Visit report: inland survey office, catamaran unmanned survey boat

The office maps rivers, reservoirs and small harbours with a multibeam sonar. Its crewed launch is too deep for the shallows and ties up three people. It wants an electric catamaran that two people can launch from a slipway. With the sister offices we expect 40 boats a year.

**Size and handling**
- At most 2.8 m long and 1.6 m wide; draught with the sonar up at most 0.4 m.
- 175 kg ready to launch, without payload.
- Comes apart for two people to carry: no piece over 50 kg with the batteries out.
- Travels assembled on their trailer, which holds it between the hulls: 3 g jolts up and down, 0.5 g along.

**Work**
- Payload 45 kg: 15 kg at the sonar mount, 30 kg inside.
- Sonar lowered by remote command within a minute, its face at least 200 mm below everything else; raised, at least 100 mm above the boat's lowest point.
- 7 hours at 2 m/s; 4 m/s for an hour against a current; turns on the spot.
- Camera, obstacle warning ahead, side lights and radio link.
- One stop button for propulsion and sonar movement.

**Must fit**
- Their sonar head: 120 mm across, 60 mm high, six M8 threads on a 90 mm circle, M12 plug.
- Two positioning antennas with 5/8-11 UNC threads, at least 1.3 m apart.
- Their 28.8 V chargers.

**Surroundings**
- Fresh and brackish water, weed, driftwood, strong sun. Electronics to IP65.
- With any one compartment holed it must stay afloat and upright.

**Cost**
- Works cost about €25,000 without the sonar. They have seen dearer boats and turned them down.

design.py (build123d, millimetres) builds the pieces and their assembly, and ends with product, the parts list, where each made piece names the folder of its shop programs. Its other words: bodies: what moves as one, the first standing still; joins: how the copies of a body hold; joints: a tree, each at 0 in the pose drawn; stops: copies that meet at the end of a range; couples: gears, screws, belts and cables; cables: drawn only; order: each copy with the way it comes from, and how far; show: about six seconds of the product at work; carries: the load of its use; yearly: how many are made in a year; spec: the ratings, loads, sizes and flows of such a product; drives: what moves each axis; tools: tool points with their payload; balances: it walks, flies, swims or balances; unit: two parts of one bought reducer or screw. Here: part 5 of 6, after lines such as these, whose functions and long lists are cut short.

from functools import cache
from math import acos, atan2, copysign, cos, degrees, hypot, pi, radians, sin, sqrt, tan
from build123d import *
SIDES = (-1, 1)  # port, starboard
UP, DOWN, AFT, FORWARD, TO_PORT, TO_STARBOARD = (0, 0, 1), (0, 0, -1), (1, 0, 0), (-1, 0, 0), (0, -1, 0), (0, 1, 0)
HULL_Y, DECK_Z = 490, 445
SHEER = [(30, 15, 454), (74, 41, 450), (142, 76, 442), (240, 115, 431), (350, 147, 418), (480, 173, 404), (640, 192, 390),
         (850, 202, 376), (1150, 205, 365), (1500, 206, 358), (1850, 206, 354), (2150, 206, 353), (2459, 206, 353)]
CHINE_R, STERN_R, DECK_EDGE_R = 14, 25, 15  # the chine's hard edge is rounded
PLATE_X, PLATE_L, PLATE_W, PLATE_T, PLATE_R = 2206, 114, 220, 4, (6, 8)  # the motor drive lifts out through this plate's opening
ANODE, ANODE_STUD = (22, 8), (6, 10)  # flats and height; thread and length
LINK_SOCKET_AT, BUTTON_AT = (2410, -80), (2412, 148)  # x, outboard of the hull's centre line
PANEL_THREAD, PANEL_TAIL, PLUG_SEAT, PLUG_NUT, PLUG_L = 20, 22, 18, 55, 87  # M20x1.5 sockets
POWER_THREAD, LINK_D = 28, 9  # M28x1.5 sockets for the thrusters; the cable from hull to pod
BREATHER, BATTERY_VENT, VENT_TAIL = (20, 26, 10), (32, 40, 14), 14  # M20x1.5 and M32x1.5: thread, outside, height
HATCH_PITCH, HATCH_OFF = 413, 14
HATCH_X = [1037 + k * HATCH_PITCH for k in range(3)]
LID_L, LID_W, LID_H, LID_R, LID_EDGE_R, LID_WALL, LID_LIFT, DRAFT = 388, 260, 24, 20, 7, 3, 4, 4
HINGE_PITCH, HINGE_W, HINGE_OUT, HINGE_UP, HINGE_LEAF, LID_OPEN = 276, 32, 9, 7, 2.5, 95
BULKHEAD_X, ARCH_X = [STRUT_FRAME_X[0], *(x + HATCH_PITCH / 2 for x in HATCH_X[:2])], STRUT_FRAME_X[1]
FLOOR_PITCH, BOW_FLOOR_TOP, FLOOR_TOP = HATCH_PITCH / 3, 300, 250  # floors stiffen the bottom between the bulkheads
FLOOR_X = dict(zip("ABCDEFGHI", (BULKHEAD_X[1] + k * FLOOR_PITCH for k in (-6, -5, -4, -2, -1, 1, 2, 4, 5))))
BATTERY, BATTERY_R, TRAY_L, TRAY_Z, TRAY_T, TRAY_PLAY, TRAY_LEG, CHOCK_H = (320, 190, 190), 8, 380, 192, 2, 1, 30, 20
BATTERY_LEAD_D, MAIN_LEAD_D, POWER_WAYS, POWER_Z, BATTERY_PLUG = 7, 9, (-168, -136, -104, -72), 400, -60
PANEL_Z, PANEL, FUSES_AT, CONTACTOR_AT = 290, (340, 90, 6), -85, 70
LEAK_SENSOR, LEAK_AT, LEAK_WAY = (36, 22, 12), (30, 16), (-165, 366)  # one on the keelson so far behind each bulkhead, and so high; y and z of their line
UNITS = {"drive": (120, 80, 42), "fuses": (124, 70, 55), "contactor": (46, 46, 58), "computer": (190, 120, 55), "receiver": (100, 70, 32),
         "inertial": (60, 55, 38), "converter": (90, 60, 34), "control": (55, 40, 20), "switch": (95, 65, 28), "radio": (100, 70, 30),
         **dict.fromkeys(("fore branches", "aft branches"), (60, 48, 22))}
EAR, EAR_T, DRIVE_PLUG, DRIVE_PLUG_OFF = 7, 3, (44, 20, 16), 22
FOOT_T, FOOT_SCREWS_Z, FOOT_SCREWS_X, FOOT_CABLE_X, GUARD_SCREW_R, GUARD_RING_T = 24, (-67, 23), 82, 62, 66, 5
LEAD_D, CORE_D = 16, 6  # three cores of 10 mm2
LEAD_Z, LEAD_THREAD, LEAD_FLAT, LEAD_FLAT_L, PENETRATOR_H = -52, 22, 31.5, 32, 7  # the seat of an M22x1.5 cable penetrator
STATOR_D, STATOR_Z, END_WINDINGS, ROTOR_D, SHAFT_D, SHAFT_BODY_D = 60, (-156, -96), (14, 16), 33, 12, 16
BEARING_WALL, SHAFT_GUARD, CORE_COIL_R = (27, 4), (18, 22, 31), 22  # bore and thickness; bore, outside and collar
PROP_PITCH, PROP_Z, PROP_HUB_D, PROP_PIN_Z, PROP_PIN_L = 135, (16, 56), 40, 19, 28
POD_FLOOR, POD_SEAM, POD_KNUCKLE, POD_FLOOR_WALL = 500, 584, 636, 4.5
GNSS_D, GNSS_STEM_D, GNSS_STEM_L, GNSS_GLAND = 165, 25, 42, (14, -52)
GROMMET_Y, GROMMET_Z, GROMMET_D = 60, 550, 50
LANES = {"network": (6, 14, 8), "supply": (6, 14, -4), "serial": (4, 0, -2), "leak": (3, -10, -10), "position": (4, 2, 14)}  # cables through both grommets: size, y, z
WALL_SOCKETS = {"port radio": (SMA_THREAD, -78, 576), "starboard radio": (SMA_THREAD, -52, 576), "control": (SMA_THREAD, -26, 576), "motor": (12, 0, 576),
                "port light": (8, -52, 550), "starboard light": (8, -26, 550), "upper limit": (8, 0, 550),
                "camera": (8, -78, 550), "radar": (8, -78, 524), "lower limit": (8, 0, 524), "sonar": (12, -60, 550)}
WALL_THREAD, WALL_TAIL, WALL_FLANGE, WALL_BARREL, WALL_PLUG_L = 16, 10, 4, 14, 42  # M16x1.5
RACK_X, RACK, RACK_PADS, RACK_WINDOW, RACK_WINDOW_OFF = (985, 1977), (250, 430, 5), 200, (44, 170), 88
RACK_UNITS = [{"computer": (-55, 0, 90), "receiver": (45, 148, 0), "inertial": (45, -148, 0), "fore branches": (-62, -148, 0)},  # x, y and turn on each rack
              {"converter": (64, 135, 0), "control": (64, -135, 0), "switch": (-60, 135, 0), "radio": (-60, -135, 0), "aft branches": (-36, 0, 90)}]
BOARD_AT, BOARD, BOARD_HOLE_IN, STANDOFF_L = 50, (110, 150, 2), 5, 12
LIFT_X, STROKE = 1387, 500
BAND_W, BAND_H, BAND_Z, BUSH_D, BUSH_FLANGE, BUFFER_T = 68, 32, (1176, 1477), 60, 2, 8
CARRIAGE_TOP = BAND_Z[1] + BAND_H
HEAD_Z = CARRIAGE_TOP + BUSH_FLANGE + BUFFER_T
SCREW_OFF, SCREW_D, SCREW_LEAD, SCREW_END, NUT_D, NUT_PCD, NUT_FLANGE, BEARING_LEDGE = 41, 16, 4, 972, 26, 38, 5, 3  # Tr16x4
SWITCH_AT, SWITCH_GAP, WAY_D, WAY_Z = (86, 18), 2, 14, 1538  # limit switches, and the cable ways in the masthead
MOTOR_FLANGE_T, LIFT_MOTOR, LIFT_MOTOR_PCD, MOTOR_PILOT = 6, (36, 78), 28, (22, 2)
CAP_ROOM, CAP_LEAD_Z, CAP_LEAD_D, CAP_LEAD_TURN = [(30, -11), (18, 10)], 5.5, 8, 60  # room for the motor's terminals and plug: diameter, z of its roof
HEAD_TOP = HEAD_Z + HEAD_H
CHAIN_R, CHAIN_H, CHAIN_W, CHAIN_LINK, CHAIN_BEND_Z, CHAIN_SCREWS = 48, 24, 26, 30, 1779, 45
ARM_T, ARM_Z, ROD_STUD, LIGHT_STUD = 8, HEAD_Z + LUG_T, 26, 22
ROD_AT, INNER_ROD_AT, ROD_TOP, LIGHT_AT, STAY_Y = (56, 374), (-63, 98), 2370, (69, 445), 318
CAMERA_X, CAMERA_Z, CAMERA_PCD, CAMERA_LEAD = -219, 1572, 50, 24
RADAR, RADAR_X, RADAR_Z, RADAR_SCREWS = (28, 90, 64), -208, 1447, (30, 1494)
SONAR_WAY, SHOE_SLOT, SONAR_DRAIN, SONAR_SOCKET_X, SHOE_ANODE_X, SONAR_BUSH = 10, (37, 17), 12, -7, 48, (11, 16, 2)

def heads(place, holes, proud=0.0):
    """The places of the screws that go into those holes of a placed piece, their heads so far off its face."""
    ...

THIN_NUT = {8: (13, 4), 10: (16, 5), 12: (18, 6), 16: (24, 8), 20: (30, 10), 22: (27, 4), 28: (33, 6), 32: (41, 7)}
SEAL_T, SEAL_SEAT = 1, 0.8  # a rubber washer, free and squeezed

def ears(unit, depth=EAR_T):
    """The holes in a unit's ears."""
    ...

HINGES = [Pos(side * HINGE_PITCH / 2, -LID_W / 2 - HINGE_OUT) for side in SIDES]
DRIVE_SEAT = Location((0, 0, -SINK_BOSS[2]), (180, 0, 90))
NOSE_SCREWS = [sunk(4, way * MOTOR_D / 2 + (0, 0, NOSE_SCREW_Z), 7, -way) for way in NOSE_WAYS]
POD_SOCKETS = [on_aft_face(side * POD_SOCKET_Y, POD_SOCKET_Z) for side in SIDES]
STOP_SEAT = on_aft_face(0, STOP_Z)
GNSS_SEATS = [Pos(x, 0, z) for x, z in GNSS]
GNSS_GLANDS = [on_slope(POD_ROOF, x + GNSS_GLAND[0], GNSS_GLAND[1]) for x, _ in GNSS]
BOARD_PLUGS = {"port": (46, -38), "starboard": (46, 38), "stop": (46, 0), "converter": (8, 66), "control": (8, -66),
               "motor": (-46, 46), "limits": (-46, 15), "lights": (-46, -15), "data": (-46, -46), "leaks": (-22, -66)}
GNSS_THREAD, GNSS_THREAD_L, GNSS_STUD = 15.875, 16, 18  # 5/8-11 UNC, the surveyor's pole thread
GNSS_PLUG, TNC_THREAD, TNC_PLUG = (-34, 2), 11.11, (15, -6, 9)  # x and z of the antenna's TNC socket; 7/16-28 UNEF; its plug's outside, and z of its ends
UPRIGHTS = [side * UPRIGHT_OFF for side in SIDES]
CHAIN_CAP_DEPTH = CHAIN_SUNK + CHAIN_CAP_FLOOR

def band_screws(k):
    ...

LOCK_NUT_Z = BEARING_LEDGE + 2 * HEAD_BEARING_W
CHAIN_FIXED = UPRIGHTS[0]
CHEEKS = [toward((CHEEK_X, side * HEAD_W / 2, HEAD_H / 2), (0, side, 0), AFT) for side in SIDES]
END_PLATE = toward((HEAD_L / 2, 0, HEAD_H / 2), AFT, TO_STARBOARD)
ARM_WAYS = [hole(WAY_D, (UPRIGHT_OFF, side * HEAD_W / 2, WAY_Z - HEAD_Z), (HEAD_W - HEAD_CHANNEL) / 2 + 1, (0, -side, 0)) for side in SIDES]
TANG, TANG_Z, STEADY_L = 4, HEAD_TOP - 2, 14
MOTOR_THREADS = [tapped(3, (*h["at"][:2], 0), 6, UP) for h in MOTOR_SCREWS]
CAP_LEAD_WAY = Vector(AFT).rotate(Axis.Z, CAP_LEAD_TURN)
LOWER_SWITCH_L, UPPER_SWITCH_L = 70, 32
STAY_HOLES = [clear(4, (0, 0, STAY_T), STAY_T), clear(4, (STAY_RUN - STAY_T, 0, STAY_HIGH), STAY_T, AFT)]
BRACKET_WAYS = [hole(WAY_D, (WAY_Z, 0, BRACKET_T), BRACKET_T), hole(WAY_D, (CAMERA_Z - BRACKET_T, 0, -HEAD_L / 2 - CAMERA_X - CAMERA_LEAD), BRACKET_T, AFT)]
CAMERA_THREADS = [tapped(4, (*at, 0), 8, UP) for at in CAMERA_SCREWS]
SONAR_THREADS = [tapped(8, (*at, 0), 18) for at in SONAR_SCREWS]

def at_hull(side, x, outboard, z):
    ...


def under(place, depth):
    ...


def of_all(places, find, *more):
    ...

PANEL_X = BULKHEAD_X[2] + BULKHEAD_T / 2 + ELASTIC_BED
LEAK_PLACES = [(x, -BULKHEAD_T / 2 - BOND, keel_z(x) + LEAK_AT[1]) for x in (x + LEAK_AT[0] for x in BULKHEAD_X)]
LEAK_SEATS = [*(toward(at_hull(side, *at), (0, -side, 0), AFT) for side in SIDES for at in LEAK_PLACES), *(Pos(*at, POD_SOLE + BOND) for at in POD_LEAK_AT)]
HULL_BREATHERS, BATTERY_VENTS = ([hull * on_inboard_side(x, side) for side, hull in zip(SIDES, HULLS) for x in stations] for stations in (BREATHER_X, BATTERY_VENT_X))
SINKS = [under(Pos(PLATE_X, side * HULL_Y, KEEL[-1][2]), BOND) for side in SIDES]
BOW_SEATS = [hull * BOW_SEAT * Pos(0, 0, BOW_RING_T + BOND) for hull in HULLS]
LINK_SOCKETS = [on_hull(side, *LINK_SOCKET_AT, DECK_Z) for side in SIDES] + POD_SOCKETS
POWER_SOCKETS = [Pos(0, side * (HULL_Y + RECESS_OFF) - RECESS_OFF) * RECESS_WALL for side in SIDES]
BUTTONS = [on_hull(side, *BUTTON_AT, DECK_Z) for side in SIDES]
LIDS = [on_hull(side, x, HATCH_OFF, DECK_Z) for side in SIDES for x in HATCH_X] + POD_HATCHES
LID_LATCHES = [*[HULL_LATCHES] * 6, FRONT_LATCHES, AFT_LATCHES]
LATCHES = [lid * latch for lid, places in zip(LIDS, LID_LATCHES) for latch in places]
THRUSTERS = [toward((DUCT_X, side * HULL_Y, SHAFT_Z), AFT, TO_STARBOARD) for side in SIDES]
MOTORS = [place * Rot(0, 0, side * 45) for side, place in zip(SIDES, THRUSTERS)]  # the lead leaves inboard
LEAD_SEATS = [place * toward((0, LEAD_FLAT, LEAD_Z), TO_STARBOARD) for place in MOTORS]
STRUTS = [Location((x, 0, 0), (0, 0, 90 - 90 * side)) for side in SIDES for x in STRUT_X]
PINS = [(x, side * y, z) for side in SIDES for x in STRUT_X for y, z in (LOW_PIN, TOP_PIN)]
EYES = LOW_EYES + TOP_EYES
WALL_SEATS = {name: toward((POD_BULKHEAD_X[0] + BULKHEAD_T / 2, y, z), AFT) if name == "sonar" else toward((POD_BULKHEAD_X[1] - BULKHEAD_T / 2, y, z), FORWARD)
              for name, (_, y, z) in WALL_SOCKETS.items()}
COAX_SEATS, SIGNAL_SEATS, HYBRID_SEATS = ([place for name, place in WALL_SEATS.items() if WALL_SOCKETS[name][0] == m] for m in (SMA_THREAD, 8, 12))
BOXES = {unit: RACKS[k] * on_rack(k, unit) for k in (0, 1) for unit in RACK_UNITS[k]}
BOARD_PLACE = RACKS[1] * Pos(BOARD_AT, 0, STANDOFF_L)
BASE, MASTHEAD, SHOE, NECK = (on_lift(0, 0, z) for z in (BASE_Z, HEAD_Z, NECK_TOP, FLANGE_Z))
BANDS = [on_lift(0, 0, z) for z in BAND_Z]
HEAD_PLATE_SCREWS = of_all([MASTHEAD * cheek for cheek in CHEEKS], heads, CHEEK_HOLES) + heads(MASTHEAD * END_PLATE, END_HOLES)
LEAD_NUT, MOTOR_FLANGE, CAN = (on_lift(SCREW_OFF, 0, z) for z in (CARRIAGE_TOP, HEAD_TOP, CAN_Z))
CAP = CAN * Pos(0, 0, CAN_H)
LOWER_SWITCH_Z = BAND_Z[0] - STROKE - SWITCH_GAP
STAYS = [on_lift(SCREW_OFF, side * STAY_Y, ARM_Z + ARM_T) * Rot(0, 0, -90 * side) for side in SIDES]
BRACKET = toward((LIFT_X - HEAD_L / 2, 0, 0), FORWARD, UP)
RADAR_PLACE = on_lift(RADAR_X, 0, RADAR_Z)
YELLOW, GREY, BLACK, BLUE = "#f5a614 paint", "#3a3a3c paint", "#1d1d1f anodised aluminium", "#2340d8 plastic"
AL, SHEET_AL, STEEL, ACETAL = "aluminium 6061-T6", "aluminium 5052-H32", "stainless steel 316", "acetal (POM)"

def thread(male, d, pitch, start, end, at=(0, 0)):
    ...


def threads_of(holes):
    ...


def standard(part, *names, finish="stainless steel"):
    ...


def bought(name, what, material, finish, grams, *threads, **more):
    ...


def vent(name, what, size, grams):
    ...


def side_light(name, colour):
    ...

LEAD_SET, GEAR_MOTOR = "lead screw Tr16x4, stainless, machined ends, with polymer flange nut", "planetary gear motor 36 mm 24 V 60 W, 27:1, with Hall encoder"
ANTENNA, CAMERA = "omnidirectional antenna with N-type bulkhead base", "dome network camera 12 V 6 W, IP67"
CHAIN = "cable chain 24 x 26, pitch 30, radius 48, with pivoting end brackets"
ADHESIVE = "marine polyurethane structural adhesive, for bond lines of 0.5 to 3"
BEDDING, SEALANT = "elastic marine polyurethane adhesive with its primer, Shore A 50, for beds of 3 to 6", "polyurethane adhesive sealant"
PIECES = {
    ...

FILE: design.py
    **bought("Wear sleeve", "alumina ceramic shaft sleeve 10 x 14 x 15, 1500 HV, plunge-ground to Ra 0.2", "ceramic", "white plastic", 4),
    **bought("Penetrator", "potted cable penetrator M22x1.5 for 16 mm cable, IP68", AL, "anodised aluminium", 10, thread(True, LEAD_THREAD, 1.5, SEAL_SEAT, -4.5)),
    **bought("Penetrator seal", "flat gasket 22 x 30 x 1", "rubber EPDM", "black rubber", 0.4),
    **bought("Line eye", "bonded lashing eye 36 x 20", STEEL, "stainless steel", 12),
    **bought("Shaft clip", "circlip DIN 471 12 x 1", "stainless spring steel 301", "stainless steel", 0.5, flexible=True),
    **bought("Hub sleeve", "flanged compression limiter for M4, 7 x 8", STEEL, "stainless steel", 2),
    **bought("Foot sleeve", "knurled flanged compression limiter for M8, 14 x 10, cut to length", STEEL, "stainless steel", 18),
    **bought("Sonar bush", "flanged insulating bush for M8, 22 long", "PA6-GF30", "black plastic", 1.6),
    **bought("Anode", "zinc anode, 22 across flats, with an M6 stud", "zinc", "zinc", 25, thread(True, ANODE_STUD[0], 1, 0, -ANODE_STUD[1])),
    **bought("Hull seam adhesive", ADHESIVE, "TPU", "light grey plastic", 190),
    **bought("Pod seam adhesive", ADHESIVE, "TPU", "light grey plastic", 140),
    **bought("Frame adhesive", ADHESIVE, "TPU", "light grey plastic", 120),
    **bought("Thruster floor adhesive", ADHESIVE, "TPU", "light grey plastic", 6),
    **bought("Fore wall adhesive", ADHESIVE, "TPU", "light grey plastic", 25),
    **bought("Aft wall adhesive", ADHESIVE, "TPU", "light grey plastic", 24),
    **bought("Rail bed", BEDDING, "TPU", "black rubber", 240),
    **bought("Tray bed", BEDDING, "TPU", "black rubber", 12),
    **bought("Panel bed", BEDDING, "TPU", "black rubber", 95),
    **bought("Eye sealant", SEALANT, "TPU", "black rubber", 4),
    **bought("Foot sealant", SEALANT, "TPU", "light grey plastic", 1),
    **vent("Breather", "membrane breather M20x1.5, IP68, 16 l a minute at 70 mbar", BREATHER, 7),
    **vent("Battery vent", "battery vent M32x1.5, IP68: its membrane breathes, and opens fully at 50 mbar from inside", BATTERY_VENT, 20),
    **bought("Battery vent nut", "lock nut M32x1.5", "PA6", "black plastic", 5, thread(False, BATTERY_VENT[0], 1.5, 0, THIN_NUT[BATTERY_VENT[0]][1])),
    **bought("Blade bedding", "epoxy bedding resin", "resin", "black plastic", 8),
    **bought("Stem washer", "large washer ISO 7093 for M8", STEEL, "stainless steel", 6),
    **bought("Grommet", "membrane grommet 50 for several cables", "rubber EPDM", "black rubber", 14),
    **bought("Cable bush", "split push-in cable bush for a 14 mm hole", "rubber EPDM", "black rubber", 1),
    **bought("Chain cap bush", "oval push-in cable bush for a 29 x 16 slot", "rubber EPDM", "black rubber", 1.5),
    **bought("Lead sleeve", "sealing sleeve for 6 mm cable in an 8 mm hole", "rubber EPDM", "black rubber", 0.6),
    **bought("Computer", "fanless industrial computer 12 V 25 W, with Ethernet and RS-232", AL, BLACK, 1400),
    **bought("GNSS receiver", "dual-antenna RTK receiver 12 V 3 W", AL, "anodised aluminium", 300),
    **bought("Inertial unit", "inertial measurement unit 12 V 2 W", AL, "red anodised aluminium", 180),
    **bought("Converter", "isolated DC converter 18 to 36 V in, 12 V 12 A out", AL, "anodised aluminium", 340),
    **bought("Branch fuses", "electronic fuse 12 V with four outputs, each of which limits its current, set from 0.5 to 4 A", "PC", "light grey plastic", 70),
    **bought("Control receiver", "remote control receiver 5 V 0.5 W", "ABS", "black plastic", 40),
    **bought("Ethernet hub", "five-port Ethernet hub 12 V 3 W", AL, BLACK, 220),
    **bought("Data radio", "data radio 5.8 GHz 12 V 8 W", AL, "anodised aluminium", 280),
    **bought("GNSS antenna", "survey GNSS antenna, 5/8-11 UNC, TNC socket", "ASA", "white plastic", 420, thread(False, GNSS_THREAD, 2.309, 0, 20),
             thread(True, TNC_THREAD, 0.907, TNC_PLUG[2] + 1, GNSS_PLUG[1], (GNSS_PLUG[0], 0))),
    **bought("Antenna plug", "TNC plug with a moulded boot, IP67", "TPU", BLUE, 9, thread(False, TNC_THREAD, 0.907, TNC_PLUG[2], GNSS_PLUG[1])),
    **bought("Lead screw", LEAD_SET, STEEL, "stainless steel", 720, thread(True, 12, 1, HEAD_Z + LOCK_NUT_Z - 1, TANG_Z)),
    **bought("Lead nut", LEAD_SET, ACETAL, "white plastic", 24),
    **bought("Lift motor", GEAR_MOTOR, "mild steel S235", "steel", 390, *threads_of(MOTOR_THREADS)),
    **bought("Lift motor shaft", GEAR_MOTOR, "steel C45", "steel", 8),
    **bought("Lower limit sensor", "inductive proximity sensor M8x1 x 70, 12 V, NPN open collector, normally closed, 4 mm on any metal, IP68", STEEL, "stainless steel", 18, thread(True, 8, 1, 0, -LOWER_SWITCH_L)),
    **bought("Upper limit sensor", "inductive proximity sensor M8x1 x 32, 12 V, NPN open collector, normally closed, 4 mm on any metal, IP68", STEEL, "stainless steel", 11, thread(True, 8, 1, 0, -UPPER_SWITCH_L)),
    **bought("Cable chain", CHAIN, "PA6", "black plastic", 180),
    **bought("Cable chain end", CHAIN, "PA6", "black plastic", 10),
    **bought("Antenna base", ANTENNA, AL, "light grey paint", 110, thread(True, 16, 1.5, 0, -ROD_STUD)),
    **bought("Rod antenna", ANTENNA, "PC", "#7d8e99 plastic", 190),
    **side_light("Port", "red"),
    **side_light("Starboard", "green"),
    **bought("Camera", CAMERA, AL, "white paint", 380, *threads_of(CAMERA_THREADS)),
    **bought("Camera dome", CAMERA, "PC", "black plastic", 90),
    **bought("Radar", "millimetre-wave radar 77 GHz 12 V 3 W, 50 m, Ethernet, IP67", "PC", "#56565a plastic", 160),
    **bought("Sonar head", "multibeam sonar head with sound-speed probe, 12 V 40 W", AL, BLACK, 1900, *threads_of(SONAR_THREADS),
             thread(True, 12, 1, WALL_FLANGE, WALL_BARREL, (SONAR_SOCKET_X, 0))),
    **standard("BEARING 6201", "Tail bearing outer", "Tail bearing inner"),
    **standard("BEARING 6001", "Nose bearing outer", "Nose bearing inner", "Screw bearing outer", "Screw bearing inner"),
    **standard("ORING 180x2", "Bow O-ring", finish="black rubber"),
    **standard("ORING 56x2", "Nose O-ring", finish="black rubber"),
    **standard("ORING 42x2", "Flange O-ring", finish="black rubber"),
    **standard("ORING 35x2", "Can O-ring", finish="black rubber"),
    **standard("ORING 28x2", "Carrier O-ring", finish="black rubber"),
    **standard("GLAND M16", "Bulkhead gland", finish="black plastic"),
    **standard("GLAND M12", "Leak line gland", finish="black plastic"),
    **standard("GLAND M12", "Deck gland"),
    **standard("DIN6799 8", "Steady clip"),
    **standard(f"ISO2338 4x{PROP_PIN_L}", "Drive pin"),
    **standard(f"STANDOFF M3x{STANDOFF_L}", "Standoff"),
    **standard("TAPPING 3.5x16", "Guard screw"),
    **standard("ISO4762 M3x8", "Board screw"),
    **standard("ISO4762 M4x8", "Panel screw", "Drive screw", "Unit screw", "Chain screw", "Camera screw"),
    **standard("ISO4762 M4x10", "Stay screw"),
    **standard("ISO4762 M4x16", "Stay foot screw"),
    **standard("ISO4762 M4x20", "Can screw"),
    **standard("ISO4762 M4x25", "Hub screw"),
    **standard("ISO4762 M4x35", "Radar screw"),
    **standard("ISO4762 M5x10", "Bracket screw"),
    **standard("ISO4762 M5x16", "Arm screw"),
    **standard("ISO4762 M5x20", "Chain cap screw"),
    **standard("ISO4762 M5x25", "Guide screw"),
    **standard("ISO4762 M6x25", "Socket screw"),
    **standard("ISO4762 M8x16", "Rack screw"),
    **standard("ISO4762 M8x25", "Base screw"),
    **standard("ISO4762 M8x30", "Shoe screw", "Road screw"),
    **standard("ISO4762 M8x40", "Thruster screw"),
    **standard("ISO4762 M8x60", "Sonar screw"),
    **standard("ISO7380 M4x8", "Head plate screw"),
    **standard("ISO7380 M4x12", "Hinge screw"),
    **standard("ISO7380 M4x20", "Access screw"),
    **standard("ISO7380 M5x12", "Lead nut screw"),
    **standard("ISO10642 M3x12", "Lift motor screw"),
    **standard("ISO10642 M4x12", "Nose screw", "Plate screw"),
    **standard("ISO10642 M4x16", "Sink screw"),
    **standard("ISO10642 M6x20", "Band screw", "Masthead screw"),
    **standard("ISO10642 M6x25", "Neck screw"),
    **standard("ISO10642 M8x25", "Carriage screw"),
    **standard("ISO7089 M8", "Propeller washer", "Base washer"),
    **standard("ISO7089 M10", "Foot washer"),
    **standard("ISO10511 M4", "Hinge nut", "Access nut", "Stay nut", "Radar nut"),
    **standard("ISO7040 M8", "Propeller nut", "Stem nut"),
    **standard("ISO7040 M10", "Foot nut"),
    **standard("ISO7089 M6", "Pin washer"),
    **standard("ISO7040 M6", "Pin nut"),
    **standard("ISO4035 M8x1", "Sensor nut"),
    **standard("ISO4035 M10x1", "Light nut"),
    **standard("ISO4035 M12x1", "Lock nut"),
    **standard("ISO4035 M12x1.5", "Gland nut"),
    **standard("ISO4035 M16x1.5", "Antenna nut"),
    **standard("ISO4035 M20x1.5", "Panel nut", "Breather nut"),
}


# ---------------------------------------------------------------- joins, joints and the order of assembly
NAMES = ("Port", "Starboard")
LID_NAMES = [*(f"{name.lower()} {where} lid" for name in NAMES for where in ("fore", "mid", "aft")), "front pod lid", "aft pod lid"]
LID_COPIES = [*(f"Hull lid-{k + 1}" for k in range(6)), "Front pod lid-1", "Aft pod lid-1"]
EYE_COPIES = ["Pod eye-1", "Aft eye-1", "Pod eye-2", "Aft eye-2", *(f"Top eye-{k + 1}" for k in range(4))]
WALL_CONNECTORS = {"Coax": COAX_SEATS, "Signal": SIGNAL_SEATS, "Hybrid": HYBRID_SEATS}


def one(name, k=0):
    return f"{name}-{k + 1}"


def some(name, count, k=0):
    """The k-th set of so many copies."""
    return [one(name, k * count + n) for n in range(count)]


def way(place, local=UP):
    return [round(v, 4) for v in (Location((0, 0, 0), place.orientation) * Pos(local)).position]


def put(copies, towards=None, travel=60, **more):
    return {"put": [copies] if isinstance(copies, str) else copies, **({"from": list(towards), "travel": travel} if towards else {}), **more}


def each(copies, places, travel=40):
    """Screws or nuts, each along the axis of its place."""
    return [put(copy, way(place), travel) for copy, place in zip(copies, places)]


def group(name, steps, towards=None, travel=60, **more):
    return [{"group": name, "steps": steps}, put(f"@{name}", towards, travel, **more)]


def latch_numbers(n):
    first = sum(map(len, LID_LATCHES[:n]))
    return range(first, first + len(LID_LATCHES[n]))


def leaves(n, leaf):
    return some(f"Hull hinge {leaf}", 2, n) if n < 6 else some(f"Pod hinge {leaf}", 2)


def latch_axis(n, k):
    return way(LIDS[n], (0, 0, SIDES[k % 2]))


def lid_pieces(n):
    hinge = leaves(n, "strap") + some("Hinge pad", 2, n) + some("Hinge nut", 4, n) if n < 7 else []
    return [LID_COPIES[n], one("Lid gasket", n), *hinge, *(one(part, k) for part in ("Latch housing", "Latch seal", "Latch bezel") for k in latch_numbers(n))]


def lid_steps(n):
    up, down, numbers = way(LIDS[n]), way(LIDS[n], DOWN), latch_numbers(n)
    lid, hinged = [put(LID_COPIES[n]), put(one("Lid gasket", n), down)], n < 7
    if hinged:
        lid += [put(some("Hinge pad", 2, n), up), *(put([foot, strap], up) for foot, strap in zip(leaves(n, "foot"), leaves(n, "strap"))), put(some("Hinge nut", 4, n), down)]
    steps = group(LID_NAMES[n], lid, up, 40) + ([put(some("Hinge screw", 4, n), up)] if hinged else [])
    for k in numbers:  # a latch goes in undone, and is then turned shut
        steps.append(put([one("Latch housing", k), one("Latch pawl", k)], down, 300, turn={"at": list(LATCHES[k].position), "axis": latch_axis(n, k), "angle": 90}))
    return [*steps, *(put([one(part, k) for k in numbers], up, 20) for part in ("Latch seal", "Latch bezel"))]


def panel_steps(copy, k, place, kind="Panel"):
    return [put(one(f"{kind} seal", k), way(place)), put(copy, way(place)), put(one(f"{kind} nut", k), way(place, DOWN), 30)]


def plug_step(name, k, place):
    return put([one(f"{name} plug{part}", k) for part in ("", " ring", " nut")], way(place), 30)


def strut_steps(n):
    out = way(STRUTS[n], TO_STARBOARD)
    inward = way(STRUTS[n], TO_PORT)
    return [put(one("Strut base", n)), put(one("Low fork", n), inward), put(one("Outer foot", n), out), put(one("Inner foot", n), DOWN), put(one("Strut post", n), UP),
            put(one("Strut brace", n), [0, out[1], 1]), put(one("Top fork", n), UP)]


def thruster_steps(k):
    """The potted lead is screwed into the empty housing. Its cores are spliced to the stator's tails outside the mouth, and coil up as the stator goes in."""
    part = lambda name: one(name, k)
    return [
        put(part("Motor housing")), put(part("Shaft guard"), FORWARD, 180), *(put(part(name), way(LEAD_SEATS[k])) for name in ("Penetrator seal", "Penetrator")),
        put(part("Thruster stator"), FORWARD, 140),
        *group(f"rotor {k + 1}", [put(part("Motor shaft")), put(part("Thruster rotor"), FORWARD, 100),
                                  put([part("Nose bearing outer"), part("Nose bearing inner")], FORWARD)], FORWARD, 300),
        put([part("Tail bearing outer"), part("Tail bearing inner")], AFT, 120),
        put(part("Shaft clip"), AFT, 120), put(part("Wear sleeve"), AFT, 120),
        *group(f"nose {k + 1}", [put(part("Nose cap")), put(part("Nose O-ring"), AFT, 20)], FORWARD),
        *each(some("Nose screw", 3, k), heads(MOTORS[k], NOSE_SCREWS)), put(one("Anode", 2 + k), FORWARD),
        *group(f"carrier {k + 1}", [put(part("Seal carrier")), put(part("Carrier O-ring"), FORWARD, 20), *(put(seal, AFT) for seal in some("Lip seal", 2, k))], AFT, 120),
        put(part("Duct"), AFT, 160), put(some("Hub sleeve", 4, k), AFT, 140), put(some("Hub screw", 4, k), AFT, 140),
        put(part("Drive pin"), TO_STARBOARD, 22), put(f"{NAMES[k]} propeller-1", AFT, 120), put(part("Propeller washer"), AFT), put(part("Propeller nut"), AFT),
        put(part("Weed guard"), FORWARD, 240), put(some("Guard screw", 3, k), FORWARD, 30), put(some("Foot sleeve", 4, k), DOWN, 100),
    ]


def deck_steps(k):
    part, slope = lambda name: one(name, k), way(BOW_SEATS[k])
    return [
        put(f"{NAMES[k]} deck-1"), put(part("Bow ring"), slope),
        put([*some("Coaming", 3, k), *some("Hinge backing", 3, k), *some("Strut backing", 2, k)], DOWN, 150),
        *panel_steps(part("Link socket"), k, LINK_SOCKETS[k]), *panel_steps(part("Thruster socket"), k, POWER_SOCKETS[k], "Thruster socket"),
        *panel_steps(part("Power button"), k, BUTTONS[k], "Button"), put(part("Plate backing"), DOWN, 150),
        *(step for name, places in (("Breather", HULL_BREATHERS), ("Battery vent", BATTERY_VENTS)) for n in (2 * k, 2 * k + 1)
          for step in panel_steps(one(name, n), n, places[n], name)), put(part("Socket hood"), UP),
        *(step for n in (2 * k, 2 * k + 1) for step in group(f"strut {n + 1}", strut_steps(n), UP)),
        put(some("Foot sealant", 4, k), in_place="poured"), put(some("Foot washer", 4, k), DOWN), put(some("Foot nut", 4, k), DOWN),
        *(step for n in range(3 * k, 3 * k + 3) for step in lid_steps(n)),
    ]


def opened(n):
    return dict.fromkeys([*lid_pieces(n), *(one("Latch pawl", k) for k in latch_numbers(n))], way(LIDS[n], (0, -LID_W, LID_W / 2)))


def floors(k):
    return [one(f"Floor {letter}", k) for letter in FLOOR_X]


def frames(k):
    return [*(one(name, k) for name in ("Fore bulkhead", "Mid bulkhead", "Aft bulkhead", "Strut arch")), *floors(k)]


def hull_steps(k):
    part = lambda name: one(name, k)
    return [
        put(part("Hull")), *group(f"frames {k + 1}", [put(part("Keelson")), put(frames(k), UP, 150)], UP, 400), put(part("Frame adhesive"), in_place="poured"),
        put([*some("Thruster backing", 2, k), part("Sink backing")], UP, 400),
        put(some("Thruster floor", 2, k), UP, 300), put(some("Thruster floor adhesive", 2, k), in_place="poured"),
        put(part("Heat sink"), DOWN), put([*some("Sink screw", 6, k), part("Anode")], DOWN),
        put(some("Leak sensor", 3, k), UP, 400), put([*some("Tray bed", 2, k), part("Panel bed")], in_place="poured"),
        put([part("Buoyancy block"), *some("Battery tray", 2, k)], UP, 400), put(some("Chock", 4, k), UP, 300),
        *group(f"panel {k + 1}", [put(part("Switch panel")), put([part("Fuse block"), part("Contactor")], AFT), put(some("Panel screw", 4, k), AFT)], UP, 300),
        put([*some("Bulkhead gland", 6, k), *some("Leak line gland", 2, k)], FORWARD),
        *group(f"deck {k + 1}", deck_steps(k), UP, 300), put(part("Hull seam adhesive"), in_place="poured"), put(f"{NAMES[k]} rubbing strip-1", UP, 450),
        put(part("Motor drive"), UP, 300), put(some("Drive screw", 4, k), UP, 300),
        *group(f"deck plate {k + 1}", [put(part("Deck plate")), put(part("Plate gasket"), DOWN)], UP), put(some("Plate screw", 4, k), UP),
        *group(f"bow cover {k + 1}", [put(part("Bow cover")), put(part("Bow O-ring"), way(BOW_SEATS[k], DOWN), 30)], way(BOW_SEATS[k])),
        *group(f"thruster {k + 1}", thruster_steps(k), DOWN), put(some("Thruster screw", 4, k), DOWN, 100),
        plug_step("Thruster", k, POWER_SOCKETS[k]),
        *(put(one("Battery", 2 * k + n), UP, 320, aside=opened(3 * k + n)) for n in (0, 1)), put(some("Battery strap", 4, k), in_place="tied"),
    ]


UNIT_COPIES = {"computer": "Computer-1", "receiver": "GNSS receiver-1", "inertial": "Inertial unit-1", "converter": "Converter-1",
               "control": "Control receiver-1", "switch": "Ethernet hub-1", "radio": "Data radio-1", "fore branches": "Branch fuses-1", "aft branches": "Branch fuses-2"}


def rack_steps(k):
    screws = [one("Unit screw", n) for n, unit in enumerate(unit for unit in BOXES for _ in ears(unit)) if unit in RACK_UNITS[k]]
    board = [put(some("Standoff", 4), DOWN), put("Control board-1", UP), put(some("Board screw", 4), UP)] if k else []
    return [put(("Fore rack-1", "Aft rack-1")[k]), *board, put([UNIT_COPIES[unit] for unit in RACK_UNITS[k]], UP), put(screws, UP)]


def pod_top_steps():
    return [
        put("Pod top-1"), put(["Coaming-7", "Coaming-8", "Hinge backing-7", *some("Well lip", 2)], DOWN, 250), put(some("GNSS stem", 2), UP), put(some("Stem washer", 2), DOWN),
        put(some("Stem nut", 2), DOWN),
        *each(some("Deck gland", 2), GNSS_GLANDS), *each(some("Gland nut", 2), [under(place, 0) for place in GNSS_GLANDS]),
        *(step for k in (2, 3) for step in panel_steps(one("Link socket", k), k, LINK_SOCKETS[k])), *panel_steps("Stop button-1", 2, STOP_SEAT, "Button"),
        *lid_steps(6), *lid_steps(7),
    ]


def wall_steps(part, *ways):
    """The sockets or the plugs at the well walls that face those ways."""
    return [put(one(f"{name} {part}", n), way(place), 20) for name, places in WALL_CONNECTORS.items() for n, place in enumerate(places) if tuple(way(place)) in ways]


def pod_steps():
    outward = [under(place, 0) for place in EYES]
    weldment = [put("Cross frame-1"), put(some("Pod rail", 2), AFT), put("Cross frame-2", AFT), put(some("Rail pad", 12), UP), *each(some("Eye socket", 8), outward, 60)]
    breathers = [put(one(name, len(HULL_BREATHERS) + k), towards) for k, towards in enumerate((AFT, FORWARD)) for name in ("Breather seal", "Breather")]
    fore_wall = [put("Fore well wall-1"), put("Grommet-1", AFT), *wall_steps("socket", AFT)]
    aft_wall = [put("Aft well wall-1"), put("Grommet-2", AFT), *wall_steps("socket", FORWARD), put(some("Access gasket", 2), FORWARD),
                put(some("Access panel", 2), FORWARD), put(some("Access screw", 16), FORWARD), put(some("Access nut", 16), AFT)]
    return [
        put("Pod bottom-1"), put(some("Rail bed", 2), in_place="poured"), *group("pod frame", weldment, UP, 150), put(some("Leak sensor", 2, 3), UP, 150),
        *group("fore rack", rack_steps(0), UP, 250), *group("aft rack", rack_steps(1), UP, 250), put(some("Rack screw", 8), UP),
        *group("fore wall", fore_wall, UP, 250), *group("aft wall", aft_wall, UP, 250), put(["Fore wall adhesive-1", "Aft wall adhesive-1"], in_place="poured"),
        *breathers, *group("pod top", pod_top_steps(), UP, 300), put("Pod seam adhesive-1", in_place="poured"),
        *each(EYE_COPIES, outward, 100), put(some("Eye sealant", 8), in_place="poured"),
        put(some("GNSS antenna", 2), UP), put(some("Antenna plug", 2), DOWN, 10), put(some("Line eye", 2), DOWN),
    ]


def slide_steps():
    carriage = [put("Carriage-1"), put(some("Slide bush", 2, 1), UP), put(["Lead screw-1", "Lead nut-1"], UP, 600), put(some("Lead nut screw", 4), UP),
                put("Steady bush-1", DOWN), put("Steady clip-1", FORWARD, 20)]
    return [
        put("Blade-1"), *group("mid band", [put("Mid band-1"), put(some("Slide bush", 2), UP)], UP, 360), *group("carriage", carriage, UP, 600),
        *each(some("Band screw", 4), [place for k in (0, 1) for place in heads(BANDS[k], band_screws(k))]), put(some("Carriage screw", 2), UP),
        put(some("Blade bedding", 2), in_place="poured"),
    ]


def lift_steps():
    bearing = lambda k: [one("Screw bearing outer", k), one("Screw bearing inner", k)]
    motor = [put("Motor flange-1"), put(["Lift motor-1", "Lift motor shaft-1"], UP), put(some("Lift motor screw", 4), DOWN),
             put("Flange O-ring-1", DOWN, 20), put("Flange O-ring-2", UP, 100)]
    head = [put("Masthead-1"), put(["Chain cap-1", "Upright cap-1"], DOWN), put([*some("Chain cap screw", 4), *some("Masthead screw", 4)], UP),
            put("Chain cap bush-1", DOWN, 20), put(some("Buffer", 2, 1), DOWN, 80),
            *each([*some("Cheek plate", 2), "End plate-1"], [*CHEEKS, END_PLATE]), *each(some("Head plate screw", 10), HEAD_PLATE_SCREWS),
            put("Upper limit sensor-1", UP), put("Sensor nut-2", UP), *each(some("Cable bush", 2, 1), heads(MASTHEAD, ARM_WAYS), 10)]
    sensors = [put("Sensor bracket-1"), *each(some("Cable bush", 2), heads(BRACKET, BRACKET_WAYS), 10), put(["Camera-1", "Camera dome-1"], UP),
               put(some("Camera screw", 3), DOWN, 20)]
    return [
        put("Lift base-1"), put([*some("Upright socket", 2), "Blade guide-1"], UP), put(some("Socket screw", 8), DOWN), put(some("Guide screw", 4), UP),
        put("Lower limit sensor-1", UP), put("Sensor nut-1", UP), put(some("Upright", 2), UP), put(some("Buffer", 2), UP, 900),
        *group("slide", slide_steps(), UP, 1200), *group("masthead", head, UP, 80),
        put(bearing(0), UP), put(bearing(1), UP), put("Lock nut-1", UP), put("Bearing spacer-1", UP), *group("lift motor", motor, UP), put("Motor can-1", UP, 100),
        put(some("Can screw", 4), UP), *group("can cap", [put("Can cap-1"), put("Can O-ring-1", DOWN, 20), put("Lead sleeve-1", CAP_LEAD_WAY, 15)], UP),
        put(["Cable chain-1", "Cable chain end-1"], UP, 100), put(some("Chain screw", 2, 1), UP, 100),
        *(put(one("Chain screw", k), path=[[0, 0, 100], [0, side * 100, 0]]) for k, side in enumerate(SIDES)), put(["Port arm-1", "Starboard arm-1"], UP), put(some("Arm screw", 6), UP),
        put("Road screw-1", UP),
        put("Stay-1", TO_PORT), put("Stay-2", TO_STARBOARD), *each(some("Stay screw", 2), of_all(STAYS, heads, STAY_HOLES[1:]), 20),
        put(some("Stay foot screw", 2), UP, 20), put(some("Stay nut", 2), DOWN),
        *(put([one("Antenna base", k), one("Rod antenna", k)], UP) for k in range(3)), put(some("Antenna nut", 3), DOWN),
        *(put([f"{name} light-1", f"{name} lens-1"], UP) for name in NAMES), put(some("Light nut", 2), DOWN),
        *group("sensors", sensors, FORWARD), put(some("Bracket screw", 2), FORWARD, 20), put("Radar-1", FORWARD), put(some("Radar screw", 2), FORWARD),
        put(some("Radar nut", 2), AFT, 12),
    ]


SONAR_STEPS = [put("Sonar head-1"), put("Sonar plug-1", UP), put("Sonar plate-1", UP), put("Isolator-1", UP), put("Sonar neck-1", UP), put(some("Sonar bush", 6), UP),
               put(some("Sonar screw", 6), UP, 80), *group("shoe", [put("Blade shoe-1"), put("Anode-5", DOWN)], UP), put(some("Neck screw", 4), UP)]
ORDER = [
    *pod_steps(),
    *group("lift", lift_steps(), UP, 500), put(some("Base washer", 4), UP), put(some("Base screw", 4), UP), *wall_steps("plug", FORWARD, AFT),
    *group("sonar", SONAR_STEPS, DOWN), put(some("Shoe screw", 2), DOWN, 140),
    *(step for k, side in enumerate(SIDES) for step in group(f"{NAMES[k].lower()} hull", hull_steps(k), (0, side, 0), 300)),
    put(some("Strut pin", 8), FORWARD, 45),
    *(put(one(name, n), path=[[16, 0, 0], [0, y if z > POD_FLOOR else -y, 0], [0, 0, 600 if z > POD_FLOOR else -600]])
      for name in ("Pin washer", "Pin nut") for n, (_, y, z) in enumerate(PINS)),
    *(plug_step("Link", k, place) for k, place in enumerate(LINK_SOCKETS)),
]


def joined(how, first, *others):
    return [[first, other, how] for other in others]


def hull_joins(k):
    """Halvings and backings are bonded with methacrylate adhesive; stator, rotor, guard and wear sleeve with retaining compound. The shells' seam
    and the gap round the frames are filled with polyurethane adhesive; the struts' feet and the heat sink are bedded in it, which seals their holes."""
    part, deck = lambda name: one(name, k), f"{NAMES[k]} deck-1"
    joins = joined("glue", part("Hull"), part("Hull seam adhesive"), part("Frame adhesive"), *some("Thruster backing", 2, k), part("Heat sink"), part("Sink backing"))
    joins += joined("glue", part("Frame adhesive"), part("Keelson"), *frames(k)) + joined("glue", part("Keelson"), *frames(k), *some("Leak sensor", 3, k))
    joins += joined("glue", deck, part("Hull seam adhesive"), part("Frame adhesive"), f"{NAMES[k]} rubbing strip-1", part("Bow ring"), part("Plate backing"),
                    part("Socket hood"), *some("Coaming", 3, k), *some("Hinge backing", 3, k), *some("Strut backing", 2, k))
    for n, sealant in enumerate(some("Foot sealant", 4, k)):
        joins += joined("glue", sealant, deck, one(("Inner foot", "Outer foot")[n % 2], 2 * k + n // 2))
    joins += joined("glue", part("Deck plate"), part("Plate gasket")) + joined("glue", part("Buoyancy block"), part("Fore bulkhead"), part("Floor C"))
    joins += joined("glue", part("Panel bed"), part("Aft bulkhead"), part("Switch panel"))
    for n, tray in enumerate(some("Battery tray", 2, k)):
        pair = lambda name: one(name, 2 * k + n)
        joins += joined("glue", pair("Tray bed"), tray, part("Keelson"), *floors(k)[3 + 2 * n:5 + 2 * n]) + joined("glue", tray, *some("Chock", 2, 2 * k + n))
        joins += [[strap, tray, "tie"] for strap in some("Battery strap", 2, 2 * k + n)]  # drawn tight by cam buckles
        joins += joined("glue", pair("Thruster floor adhesive"), part("Hull"), pair("Thruster backing"), pair("Thruster floor"))
    joins += joined("glue", part("Motor housing"), part("Thruster stator"), part("Shaft guard")) + joined("glue", part("Motor shaft"), part("Thruster rotor"), part("Wear sleeve"))
    joins += joined("press", part("Duct"), *some("Foot sleeve", 4, k))
    joins += joined("press", part("Motor shaft"), part("Tail bearing inner"), part("Nose bearing inner"), part("Drive pin"))
    return joins + joined("press", part("Seal carrier"), *some("Lip seal", 2, k))


def strut_joins(n):
    """TIG welds."""
    part = lambda name: one(name, n)
    on_base = joined("weld", part("Strut base"), *map(part, ("Low fork", "Inner foot", "Outer foot", "Strut post", "Strut brace")))
    return on_base + joined("weld", part("Strut post"), part("Top fork"), part("Strut brace"))


JOINS = [
    *hull_joins(0), *hull_joins(1), *(join for n in range(4) for join in strut_joins(n)),
    *([lid, one("Lid gasket", n), "glue"] for n, lid in enumerate(LID_COPIES)),
    *([rail, end, "weld"] for rail in some("Pod rail", 2) for end in some("Cross frame", 2)),  # TIG
    *([one("Pod rail", n % 2), pad, "weld"] for n, pad in enumerate(some("Rail pad", 12))),
    *([one("Cross frame", n % 2), socket, "weld"] for n, socket in enumerate(some("Eye socket", 8))),
    *joined("glue", "Pod bottom-1", "Pod seam adhesive-1", *some("Rail bed", 2), *some("Leak sensor", 2, 3), *some("Eye sealant", 4)),
    *joined("glue", "Pod top-1", "Pod seam adhesive-1", "Coaming-7", "Coaming-8", "Hinge backing-7", *some("Well lip", 2), *some("Eye sealant", 4, 1)),
    *([one("Rail bed", k), one("Pod rail", k), "glue"] for k in (0, 1)),  # the rails are masked from the powder where they are bonded
    *(join for end in ("Fore", "Aft") for join in joined("glue", f"{end} wall adhesive-1", f"{end} well wall-1", "Pod bottom-1", "Pod top-1", *some("Pod rail", 2))),
    *(join for n, eye in enumerate(EYE_COPIES) for join in joined("glue", eye, one("Eye socket", n), one("Eye sealant", n))),  # retaining compound in the socket
    *joined("glue", "Pod top-1", *some("GNSS stem", 2)),  # polyurethane, which seals their holes
    *(join for band, resin in zip(("Mid band-1", "Carriage-1"), some("Blade bedding", 2)) for join in joined("glue", resin, band, "Blade-1")),
    *joined("press", "Aft rack-1", *some("Standoff", 4)),
    *(join for k, cap in enumerate(("Chain cap-1", "Upright cap-1")) for join in joined("glue", one("Upright", k), one("Upright socket", k), cap)),
    *([one("Upright socket", k), one("Buffer", k), "glue"] for k in (0, 1)), *joined("glue", "Masthead-1", *some("Buffer", 2, 1)),
    *joined("snap", "Mid band-1", *some("Slide bush", 2)), *joined("snap", "Carriage-1", *some("Slide bush", 2, 1)),
    ["Lead screw-1", "Steady bush-1", "press"], ["Can cap-1", "Lead sleeve-1", "press"], ["Chain cap-1", "Chain cap bush-1", "press"],
    *joined("press", "Sensor bracket-1", *some("Cable bush", 2)), *joined("press", "Masthead-1", *some("Cable bush", 2, 1)),
    ["Lead screw-1", "Lock nut-1", "glue"],  # thread-locking compound, as on all screws in tapped metal but the road screw, which is moved for each trip
    *joined("glue", "Pod bottom-1", *some("Line eye", 2)),
]

BODIES = {
    "boat": ["Pod bottom-1"],
    **{f"{name.lower()} rotor": [f"{name} propeller-1", *(one(part, k) for part in ("Motor shaft", "Thruster rotor", "Tail bearing inner", "Nose bearing inner", "Shaft clip",
                                                                                     "Wear sleeve", "Drive pin", "Propeller washer", "Propeller nut"))] for k, name in enumerate(NAMES)},
    "blade": ["Blade-1", "Mid band-1", "Carriage-1", *some("Slide bush", 4), *some("Band screw", 4), *some("Carriage screw", 2), "Lead nut-1", *some("Lead nut screw", 4),
              "Cable chain end-1", *some("Chain screw", 2, 1), "Blade shoe-1", *some("Shoe screw", 2), "Sonar neck-1", *some("Neck screw", 4), "Isolator-1",
              "Sonar plate-1", "Sonar head-1", "Sonar plug-1", *some("Sonar bush", 6), *some("Sonar screw", 6), *some("Blade bedding", 2), "Anode-5"],
    "lead screw": ["Lead screw-1", "Steady bush-1", "Steady clip-1", *some("Screw bearing inner", 2), "Lock nut-1", "Lift motor shaft-1"],
    **{name: lid_pieces(n) for n, name in enumerate(LID_NAMES)},
    **{f"pawl {k + 1}": [one("Latch pawl", k)] for k in range(len(LATCHES))},
}


def lid_joints(n):
    name, lid = LID_NAMES[n], LIDS[n]
    undone = {f"latch {k + 1}": 90 for k in latch_numbers(n)}
    if n < 7:
        opens = {"type": "hinge", "at": list((lid * HINGES[0] * Pos(0, 0, HINGE_UP)).position), "axis": way(lid, AFT), "range": [0, LID_OPEN],
                 "holds_by": [leaves(n, "foot")[0], leaves(n, "strap")[0]]}
    else:
        opens = {"type": "slide", "at": list(lid.position), "axis": way(lid), "range": [0, 40], "loose": True}
    turns = [{"name": f"latch {k + 1}", "type": "hinge", "on": name, "moves": f"pawl {k + 1}", "at": list(LATCHES[k].position), "axis": latch_axis(n, k), "range": [0, 90],
              "holds_by": [one("Latch housing", k), one("Latch pawl", k)]} for k in latch_numbers(n)]
    return [{"name": name, "on": "boat", "moves": name, "after": undone, **opens}, *turns]


JOINTS = [
    *({"name": f"{name.lower()} propeller", "type": "hinge", "on": "boat", "moves": f"{name.lower()} rotor", "at": list(place.position), "axis": list(AFT)}
      for name, place in zip(NAMES, THRUSTERS)),
    {"name": "lift", "type": "slide", "on": "boat", "moves": "blade", "at": [LIFT_X, 0, BAND_Z[0]], "axis": list(UP), "range": [-STROKE, 0],
     "holds_by": ["Lead screw-1", "Lead nut-1"]},  # it is run only afloat, as the sonar goes below the skegs
    {"name": "lift screw", "type": "hinge", "on": "boat", "moves": "lead screw", "at": [LIFT_X + SCREW_OFF, 0, HEAD_Z], "axis": list(DOWN)},
    *(joint for n in range(len(LIDS)) for joint in lid_joints(n)),
]


# ---------------------------------------------------------------- cables
def run(d, points, body="boat", bend=3.4):
    """The way of a cable along straight runs, which are joined by bends of a little over three diameters."""
    points = [Vector(p) for p in points]
    ways = [(b - a).normalized() for a, b in zip(points, points[1:])]
    stations = [(points[0], ways[0])]
    for corner, before, after in zip(points[1:], ways, ways[1:]):
        reach = bend * d * tan(radians(before.get_angle(after)) / 2)
        stations += [(corner - before * reach, before), (corner + after * reach, after)]
    stations.append((points[-1], ways[-1]))
    return [[body, [round(v, 1) for v in at], [round(v, 3) for v in heading]] for at, heading in stations]


def cable(d, *points, colour="black", **more):
    return {"d": d, "finish": f"{colour} rubber", "through": run(d, points, **more)}


def along(place, z, x=0, y=0):
    return (place * Pos(x, y, z)).position


def motor_core(k, across, aft, turns):
    """A core of the thruster's lead, from its place in the penetrator round the shaft's guard to the winding, in so many sixths of a turn."""
    x, z, winding = across * CORE_D / 2, LEAD_Z + aft * CORE_D * sqrt(3) / 6, STATOR_Z[1] + END_WINDINGS[1]
    coil = [Vector(0, CORE_COIL_R, z + (winding - z) * (n / turns) ** 2).rotate(Axis.Z, -(across or 1) * (12 + 60 * n)) for n in range(1, turns + 1)]
    return cable(CORE_D, *((MOTORS[k] * Pos(p)).position for p in ((x, STATOR_D / 2, z), (x, CORE_COIL_R - 2, z), *coil)), bend=3.05)

def hull_cables(k):
    at = lambda x, outboard, z: at_hull(SIDES[k], x, outboard, z)
    fuses_x, fuses_top = PANEL_X + PANEL[2] + UNITS["fuses"][2], PANEL_Z + UNITS["fuses"][1] / 2
    studs_x, drive_top = PANEL_X + PANEL[2] + UNITS["contactor"][2] + 12, along(SINKS[k] * DRIVE_SEAT, UNITS["drive"][2]).Z
    (link_x, link_y), (button_x, button_y), tail_z = LINK_SOCKET_AT, BUTTON_AT, DECK_Z - PANEL_TAIL
    socket, lead_r, plug_z = POWER_SOCKETS[k], FOOT_CABLE_X * sqrt(2), drive_top + DRIVE_PLUG[2]
    lead = along(MOTORS[k], LEAD_Z, y=lead_r)
    transom = SHEER[-1][0] + STERN_R + LEAD_D / 2 + 2
    to_drive = lambda y: (at(ARCH_X, y, PANEL_Z), at(PLATE_X - DRIVE_PLUG_OFF, y, PANEL_Z), at(PLATE_X - DRIVE_PLUG_OFF, y, plug_z))
    phase = lambda tail: cable(7, tail, (PLATE_X + DRIVE_PLUG_OFF, tail.Y, tail.Z - 4), (PLATE_X + DRIVE_PLUG_OFF, tail.Y, plug_z))

    def battery_lead(n, y):
        x, terminal = HATCH_X[n // 2] + SIDES[n % 2] * 10, FUSES_AT + (n - 1.5) * 30
        return cable(BATTERY_LEAD_D, at(x, HATCH_OFF + BATTERY_PLUG, POWER_Z), at(x, y, POWER_Z), at(fuses_x - 16, y, POWER_Z), at(fuses_x - 16, terminal, fuses_top),
                     colour=("red", "black")[n % 2])

    return [
        *(battery_lead(n, y) for n, y in enumerate(POWER_WAYS)),
        cable(MAIN_LEAD_D, at(fuses_x, -40, PANEL_Z), at(studs_x + 32, -40, PANEL_Z), at(studs_x + 32, CONTACTOR_AT - 12, PANEL_Z), at(studs_x, CONTACTOR_AT - 12, PANEL_Z),
              colour="red"),
        cable(MAIN_LEAD_D, at(studs_x, CONTACTOR_AT + 12, PANEL_Z), at(1820, CONTACTOR_AT + 12, PANEL_Z), *to_drive(10), colour="red"),
        cable(MAIN_LEAD_D, at(fuses_x, -60, PANEL_Z), at(1820, -60, PANEL_Z), *to_drive(-10)),
        *(phase(along(socket, -PANEL_TAIL, y=y)) for y in (-8, 0, 8)),
        cable(LEAD_D, along(socket, PLUG_L), along(socket, 192.5), (transom, lead.Y, lead.Z), lead, along(MOTORS[k], LEAD_Z, y=STATOR_D / 2), bend=3.05),
        motor_core(k, 1, -1, 2), motor_core(k, -1, -1, 2), motor_core(k, 0, 2, 3),
        cable(6, at(fuses_x, -110, PANEL_Z), at(link_x + 4, link_y - 3, PANEL_Z), at(link_x + 4, link_y - 3, tail_z)),
        cable(4, at(link_x - 4, link_y, tail_z), at(link_x - 4, link_y, 350), at(PLATE_X, -50, 350), at(PLATE_X, -50, drive_top)),
        cable(4, at(fuses_x, -85, PANEL_Z - 16), at(1900, -85, PANEL_Z - 16), at(button_x + 6, button_y, PANEL_Z - 16), at(button_x + 6, button_y, tail_z), colour="red"),
        cable(6, at(link_x + 2, link_y + 5, tail_z), at(link_x + 2, link_y + 5, 340), at(button_x, button_y - 4, 340), at(button_x, button_y - 4, tail_z)),
        cable(4, at(button_x - 2, button_y + 4, tail_z), at(button_x - 2, button_y + 4, PANEL_Z), at(PLATE_X, 120, PANEL_Z), at(fuses_x - 16, 120, PANEL_Z),
              at(fuses_x - 16, CONTACTOR_AT + 22, PANEL_Z)),
        cable(LINK_D, along(POD_SOCKETS[k], PLUG_L), along(POD_SOCKETS[k], PLUG_L + 33), at(link_x - 26, link_y - 80, 685),
              at(link_x - 8, link_y - 24, 640), at(link_x, link_y, 590), along(LINK_SOCKETS[k], PLUG_L)),
    ]


def leak_cables(k):
    """The three sensors of a hull lie in parallel on one core of its link socket."""
    at = lambda x, outboard, z: at_hull(SIDES[k], x, outboard, z)
    (link_x, link_y), face = LINK_SOCKET_AT, LEAK_PLACES[0][1] - LEAK_SENSOR[2]

    def rising(n, off):
        x, _, z = LEAK_PLACES[n]
        return [at(x + off, face, z + 4), at(x + off, -105, TRAY_Z), at(x + off, LEAK_WAY[0], FLOOR_TOP), at(x + off, *LEAK_WAY)]

    to_link = lambda y, z: (at(ARCH_X, link_y + y, z), at(link_x - 3, link_y + y, z), at(link_x - 3, link_y + y, DECK_Z - PANEL_TAIL))
    return [
        cable(3, *rising(0, 0), *rising(1, -6)[::-1]),
        cable(3, *rising(1, 6), at(FLOOR_X["H"], *LEAK_WAY), *to_link(-5, LEAK_WAY[1])),
        cable(3, *rising(2, 0)[:2], at(FLOOR_X["H"] - 16, -90, FLOOR_TOP + 8), *to_link(5, PANEL_Z + 20)),
    ]


def top_of(unit, x=0, y=0):
    return along(BOXES[unit], UNITS[unit][2], x, y)


def board_plug(name, y=0):
    return along(BOARD_PLACE, BOARD[2] + 4, BOARD_PLUGS[name][0], BOARD_PLUGS[name][1] + y)


def at_level(point, z):
    return Vector(point.X, point.Y, z)


def hop(d, start, end, z):
    """Up from one unit, across at a level and down into another."""
    return cable(d, start, at_level(start, z), at_level(end, z), end)


def to_well(k, start, level, lane):
    """From a unit over its rack, down through the rack's window and on toward the well wall; lane is y and z there."""
    window = Vector(RACK_X[k] - SIDES[k] * (RACK_WINDOW_OFF - 5 + 0.45 * (lane[1] - GROMMET_Z)), *lane)
    return [start, at_level(start, level), at_level(window, level), window]


def lane(name):
    """A way through both grommets."""
    _, y, z = LANES[name]
    return GROMMET_Y + y, GROMMET_Z + z


def to_wall(d, name, start, level, beside=0):
    """From a unit to the tail of a socket in a well wall, so far beside its axis."""
    _, y, z = WALL_SOCKETS[name]
    return cable(d, *to_well(int(name != "sonar"), start, level, (y + beside, z)), along(WALL_SEATS[name], -WALL_TAIL) + (0, beside, 0))


def branch(k, n):
    """An output of the fore or the aft electronic fuse."""
    return top_of(("fore branches", "aft branches")[k], (n - 1.5) * 14, 14)


def from_wall(name, x, y):
    """From a plug at a well wall to a point under the lift's base; the fore upright is reached round the blade."""
    plug = along(WALL_SEATS[name], WALL_PLUG_L)
    between = [(x, plug.Y, plug.Z)] if x < LIFT_X else [plug - (50, 0, 0), (x + 70, y, plug.Z)]
    return [plug, *between, (x, y, plug.Z)]


def up_mast(name, k, x, y):
    """From a plug to the foot of an upright, and the point in its bore at the masthead's cable ways."""
    x += LIFT_X + UPRIGHTS[k]
    return from_wall(name, x, y), Vector(x, y, WAY_Z)


def to_arm(d, name, bore, rise, side, *rest):
    way_up, top = up_mast(name, 1, *bore)
    top += (0, 0, rise)
    return cable(d, *way_up, top, (top.X, side * 64, top.Z), *((LIFT_X + x, side * y, z) for x, y, z in rest))


def pod_cables():
    fore_leak, aft_leak = (along(place, LEAK_SENSOR[2]) for place in LEAK_SEATS[-2:])
    return [
        *(cable(8, along(socket, -PANEL_TAIL), along(socket, -70), at_level(board_plug(name), 712), board_plug(name)) for socket, name in zip(POD_SOCKETS, ("port", "starboard"))),
        cable(4, along(STOP_SEAT, -PANEL_TAIL), along(STOP_SEAT, -50), at_level(board_plug("stop"), 680), board_plug("stop")),
        hop(6, board_plug("converter"), top_of("converter", -5), 674), hop(4, board_plug("control"), top_of("control", -6), 659),
        hop(6, top_of("converter", -34), top_of("aft branches", 0, -14), 668),
        hop(3, branch(1, 3), top_of("switch", 36), 660), hop(4, branch(1, 0), top_of("radio", 26, 16), 664),
        to_wall(3, "camera", branch(1, 1), 696, 3), to_wall(3, "radar", branch(1, 2), 704, 3),
        hop(4, branch(0, 0), top_of("computer", -80, 10), 684), hop(3, branch(0, 1), top_of("receiver", -30), 706), hop(3, branch(0, 3), top_of("inertial", -16), 664),
        to_wall(4, "sonar", branch(0, 2), 712, -3),
        hop(5, top_of("switch", 20), top_of("radio", 14, -14), 740),
        hop(5, top_of("computer", 80, 40), top_of("receiver", -30, 16), 694), hop(5, top_of("computer", -80, 40), top_of("inertial"), 694),
        *(cable(LANES[name][0], *to_well(1, start, level, lane(name)), *to_well(0, end, level, lane(name))[::-1]) for name, start, level, end in (
            ("network", top_of("switch", -10, 18), 704, top_of("computer", 40, -48)), ("supply", top_of("converter", 28, 18), 694, top_of("fore branches", 0, -14)),
            ("serial", board_plug("data"), 714, top_of("computer", 0, -48)))),
        cable(3, *to_well(1, board_plug("leaks", -2), 654, lane("leak")), (fore_leak.X + 50, *lane("leak")), at_level(fore_leak, lane("leak")[1]), fore_leak),
        cable(3, *to_well(1, board_plug("leaks", 2), 650, (GROMMET_Y + 20, aft_leak.Z + 19)), at_level(aft_leak, aft_leak.Z + 19), aft_leak),
        to_wall(5, "port radio", top_of("radio", -38, -18), 674), to_wall(5, "starboard radio", top_of("radio", -26, -18), 684), to_wall(5, "control", top_of("control", 16), 724),
        to_wall(4, "port light", board_plug("lights", -4), 658), to_wall(4, "starboard light", board_plug("lights", 4), 664), to_wall(6, "motor", board_plug("motor"), 666),
        to_wall(3, "upper limit", board_plug("limits", 4), 649), to_wall(3, "lower limit", board_plug("limits", -4), 644),
        to_wall(5, "camera", top_of("switch", -34), 676, -2), to_wall(5, "radar", top_of("switch", -22, -14), 688, -2), to_wall(5, "sonar", top_of("computer", -40, -48), 728, 2),
    ]


def lift_cables():
    under_arm, (rod_x, rod_y), (light_x, light_y), (inner_x, inner_y) = ARM_Z - 14, ROD_AT, LIGHT_AT, INNER_ROD_AT
    cables = [to_arm(5, "control", (-3.2, 5), -0.8, 1, (125, inner_y, under_arm), (inner_x + 8, inner_y, under_arm))]
    for side, name in zip(SIDES, ("port", "starboard")):
        cables.append(to_arm(5, f"{name} radio", (1.2, 2.6 * side), 3.1, side, (128, 120, under_arm), (rod_x + 2, rod_y - 7.7, under_arm)))
        cables.append(to_arm(4, f"{name} light", (1.8, 6.5 * side), -3, side, (135, 112, under_arm + 3), (light_x + 1, light_y - 4.9, under_arm + 3)))
    way_up, top = up_mast("motor", 1, -6.5, -1.5)
    in_cap, over_head = along(CAP, CAP_LEAD_Z), HEAD_TOP + 14
    beside_can = in_cap + CAP_LEAD_WAY * 49
    cables.append(cable(6, *way_up, at_level(top, over_head), at_level(beside_can, over_head), beside_can, in_cap + CAP_LEAD_WAY * 6))
    cables.append(cable(2, in_cap + CAP_LEAD_WAY * 8, in_cap, along(CAN, LIFT_MOTOR[1])))  # its cores, stripped of their sheath
    way_up, top = up_mast("upper limit", 1, 6.5, 0)
    sensor = Vector(LIFT_X + SWITCH_AT[0], SWITCH_AT[1], CARRIAGE_TOP + SWITCH_GAP + UPPER_SWITCH_L)
    cables.append(cable(3, *way_up, at_level(top, sensor.Z + 12), at_level(sensor, sensor.Z + 12), sensor))
    cables.append(cable(3, *from_wall("lower limit", sensor.X, sensor.Y), at_level(sensor, LOWER_SWITCH_Z - LOWER_SWITCH_L)))
    camera = Vector(LIFT_X + CAMERA_X + CAMERA_LEAD, 0, CAMERA_Z)
    for name, side, end in (("camera", 1, camera), ("radar", -1, along(RADAR_PLACE, RADAR[2]))):
        (way_up, top), ahead, y = up_mast(name, 0, 4, 6.5 * side), LIFT_X + CHAIN_FIXED - CHAIN_H / 2 - 4, 2.7 * side
        cables.append(cable(5, *way_up, at_level(top, BAND_Z[0]), (ahead, y, HEAD_Z - 2 * CHAIN_CAP_DEPTH), (ahead, y, WAY_Z), (end.X, y, WAY_Z), (end.X, y, end.Z)))
    return cables


def gnss_cable(k):
    """The coax hangs in a loop under its antenna, and enters the pod by the gland."""
    plug, gland = along(GNSS_SEATS[k], GNSS_STEM_L + GNSS_PLUG[1], GNSS_PLUG[0]), GNSS_GLANDS[k]
    inlet, way, inside = top_of("receiver", 30 * SIDES[k], -16), lane("position"), along(gland, -44)
    loop = [plug + (0, 0, TNC_PLUG[1] - GNSS_PLUG[1]), plug + (0, 0, -26), plug + (8, -30, -26), at_level(gland.position, plug.Z + 8) + (-28, 4, 0), along(gland, plug.Z + 8 - gland.position.Z), inside]
    if k:
        return cable(4, *loop, *to_well(1, inside, inside.Z, way)[2:], *to_well(0, inlet, 720, way)[::-1])
    return cable(4, *loop, at_level(inlet, inside.Z), inlet)
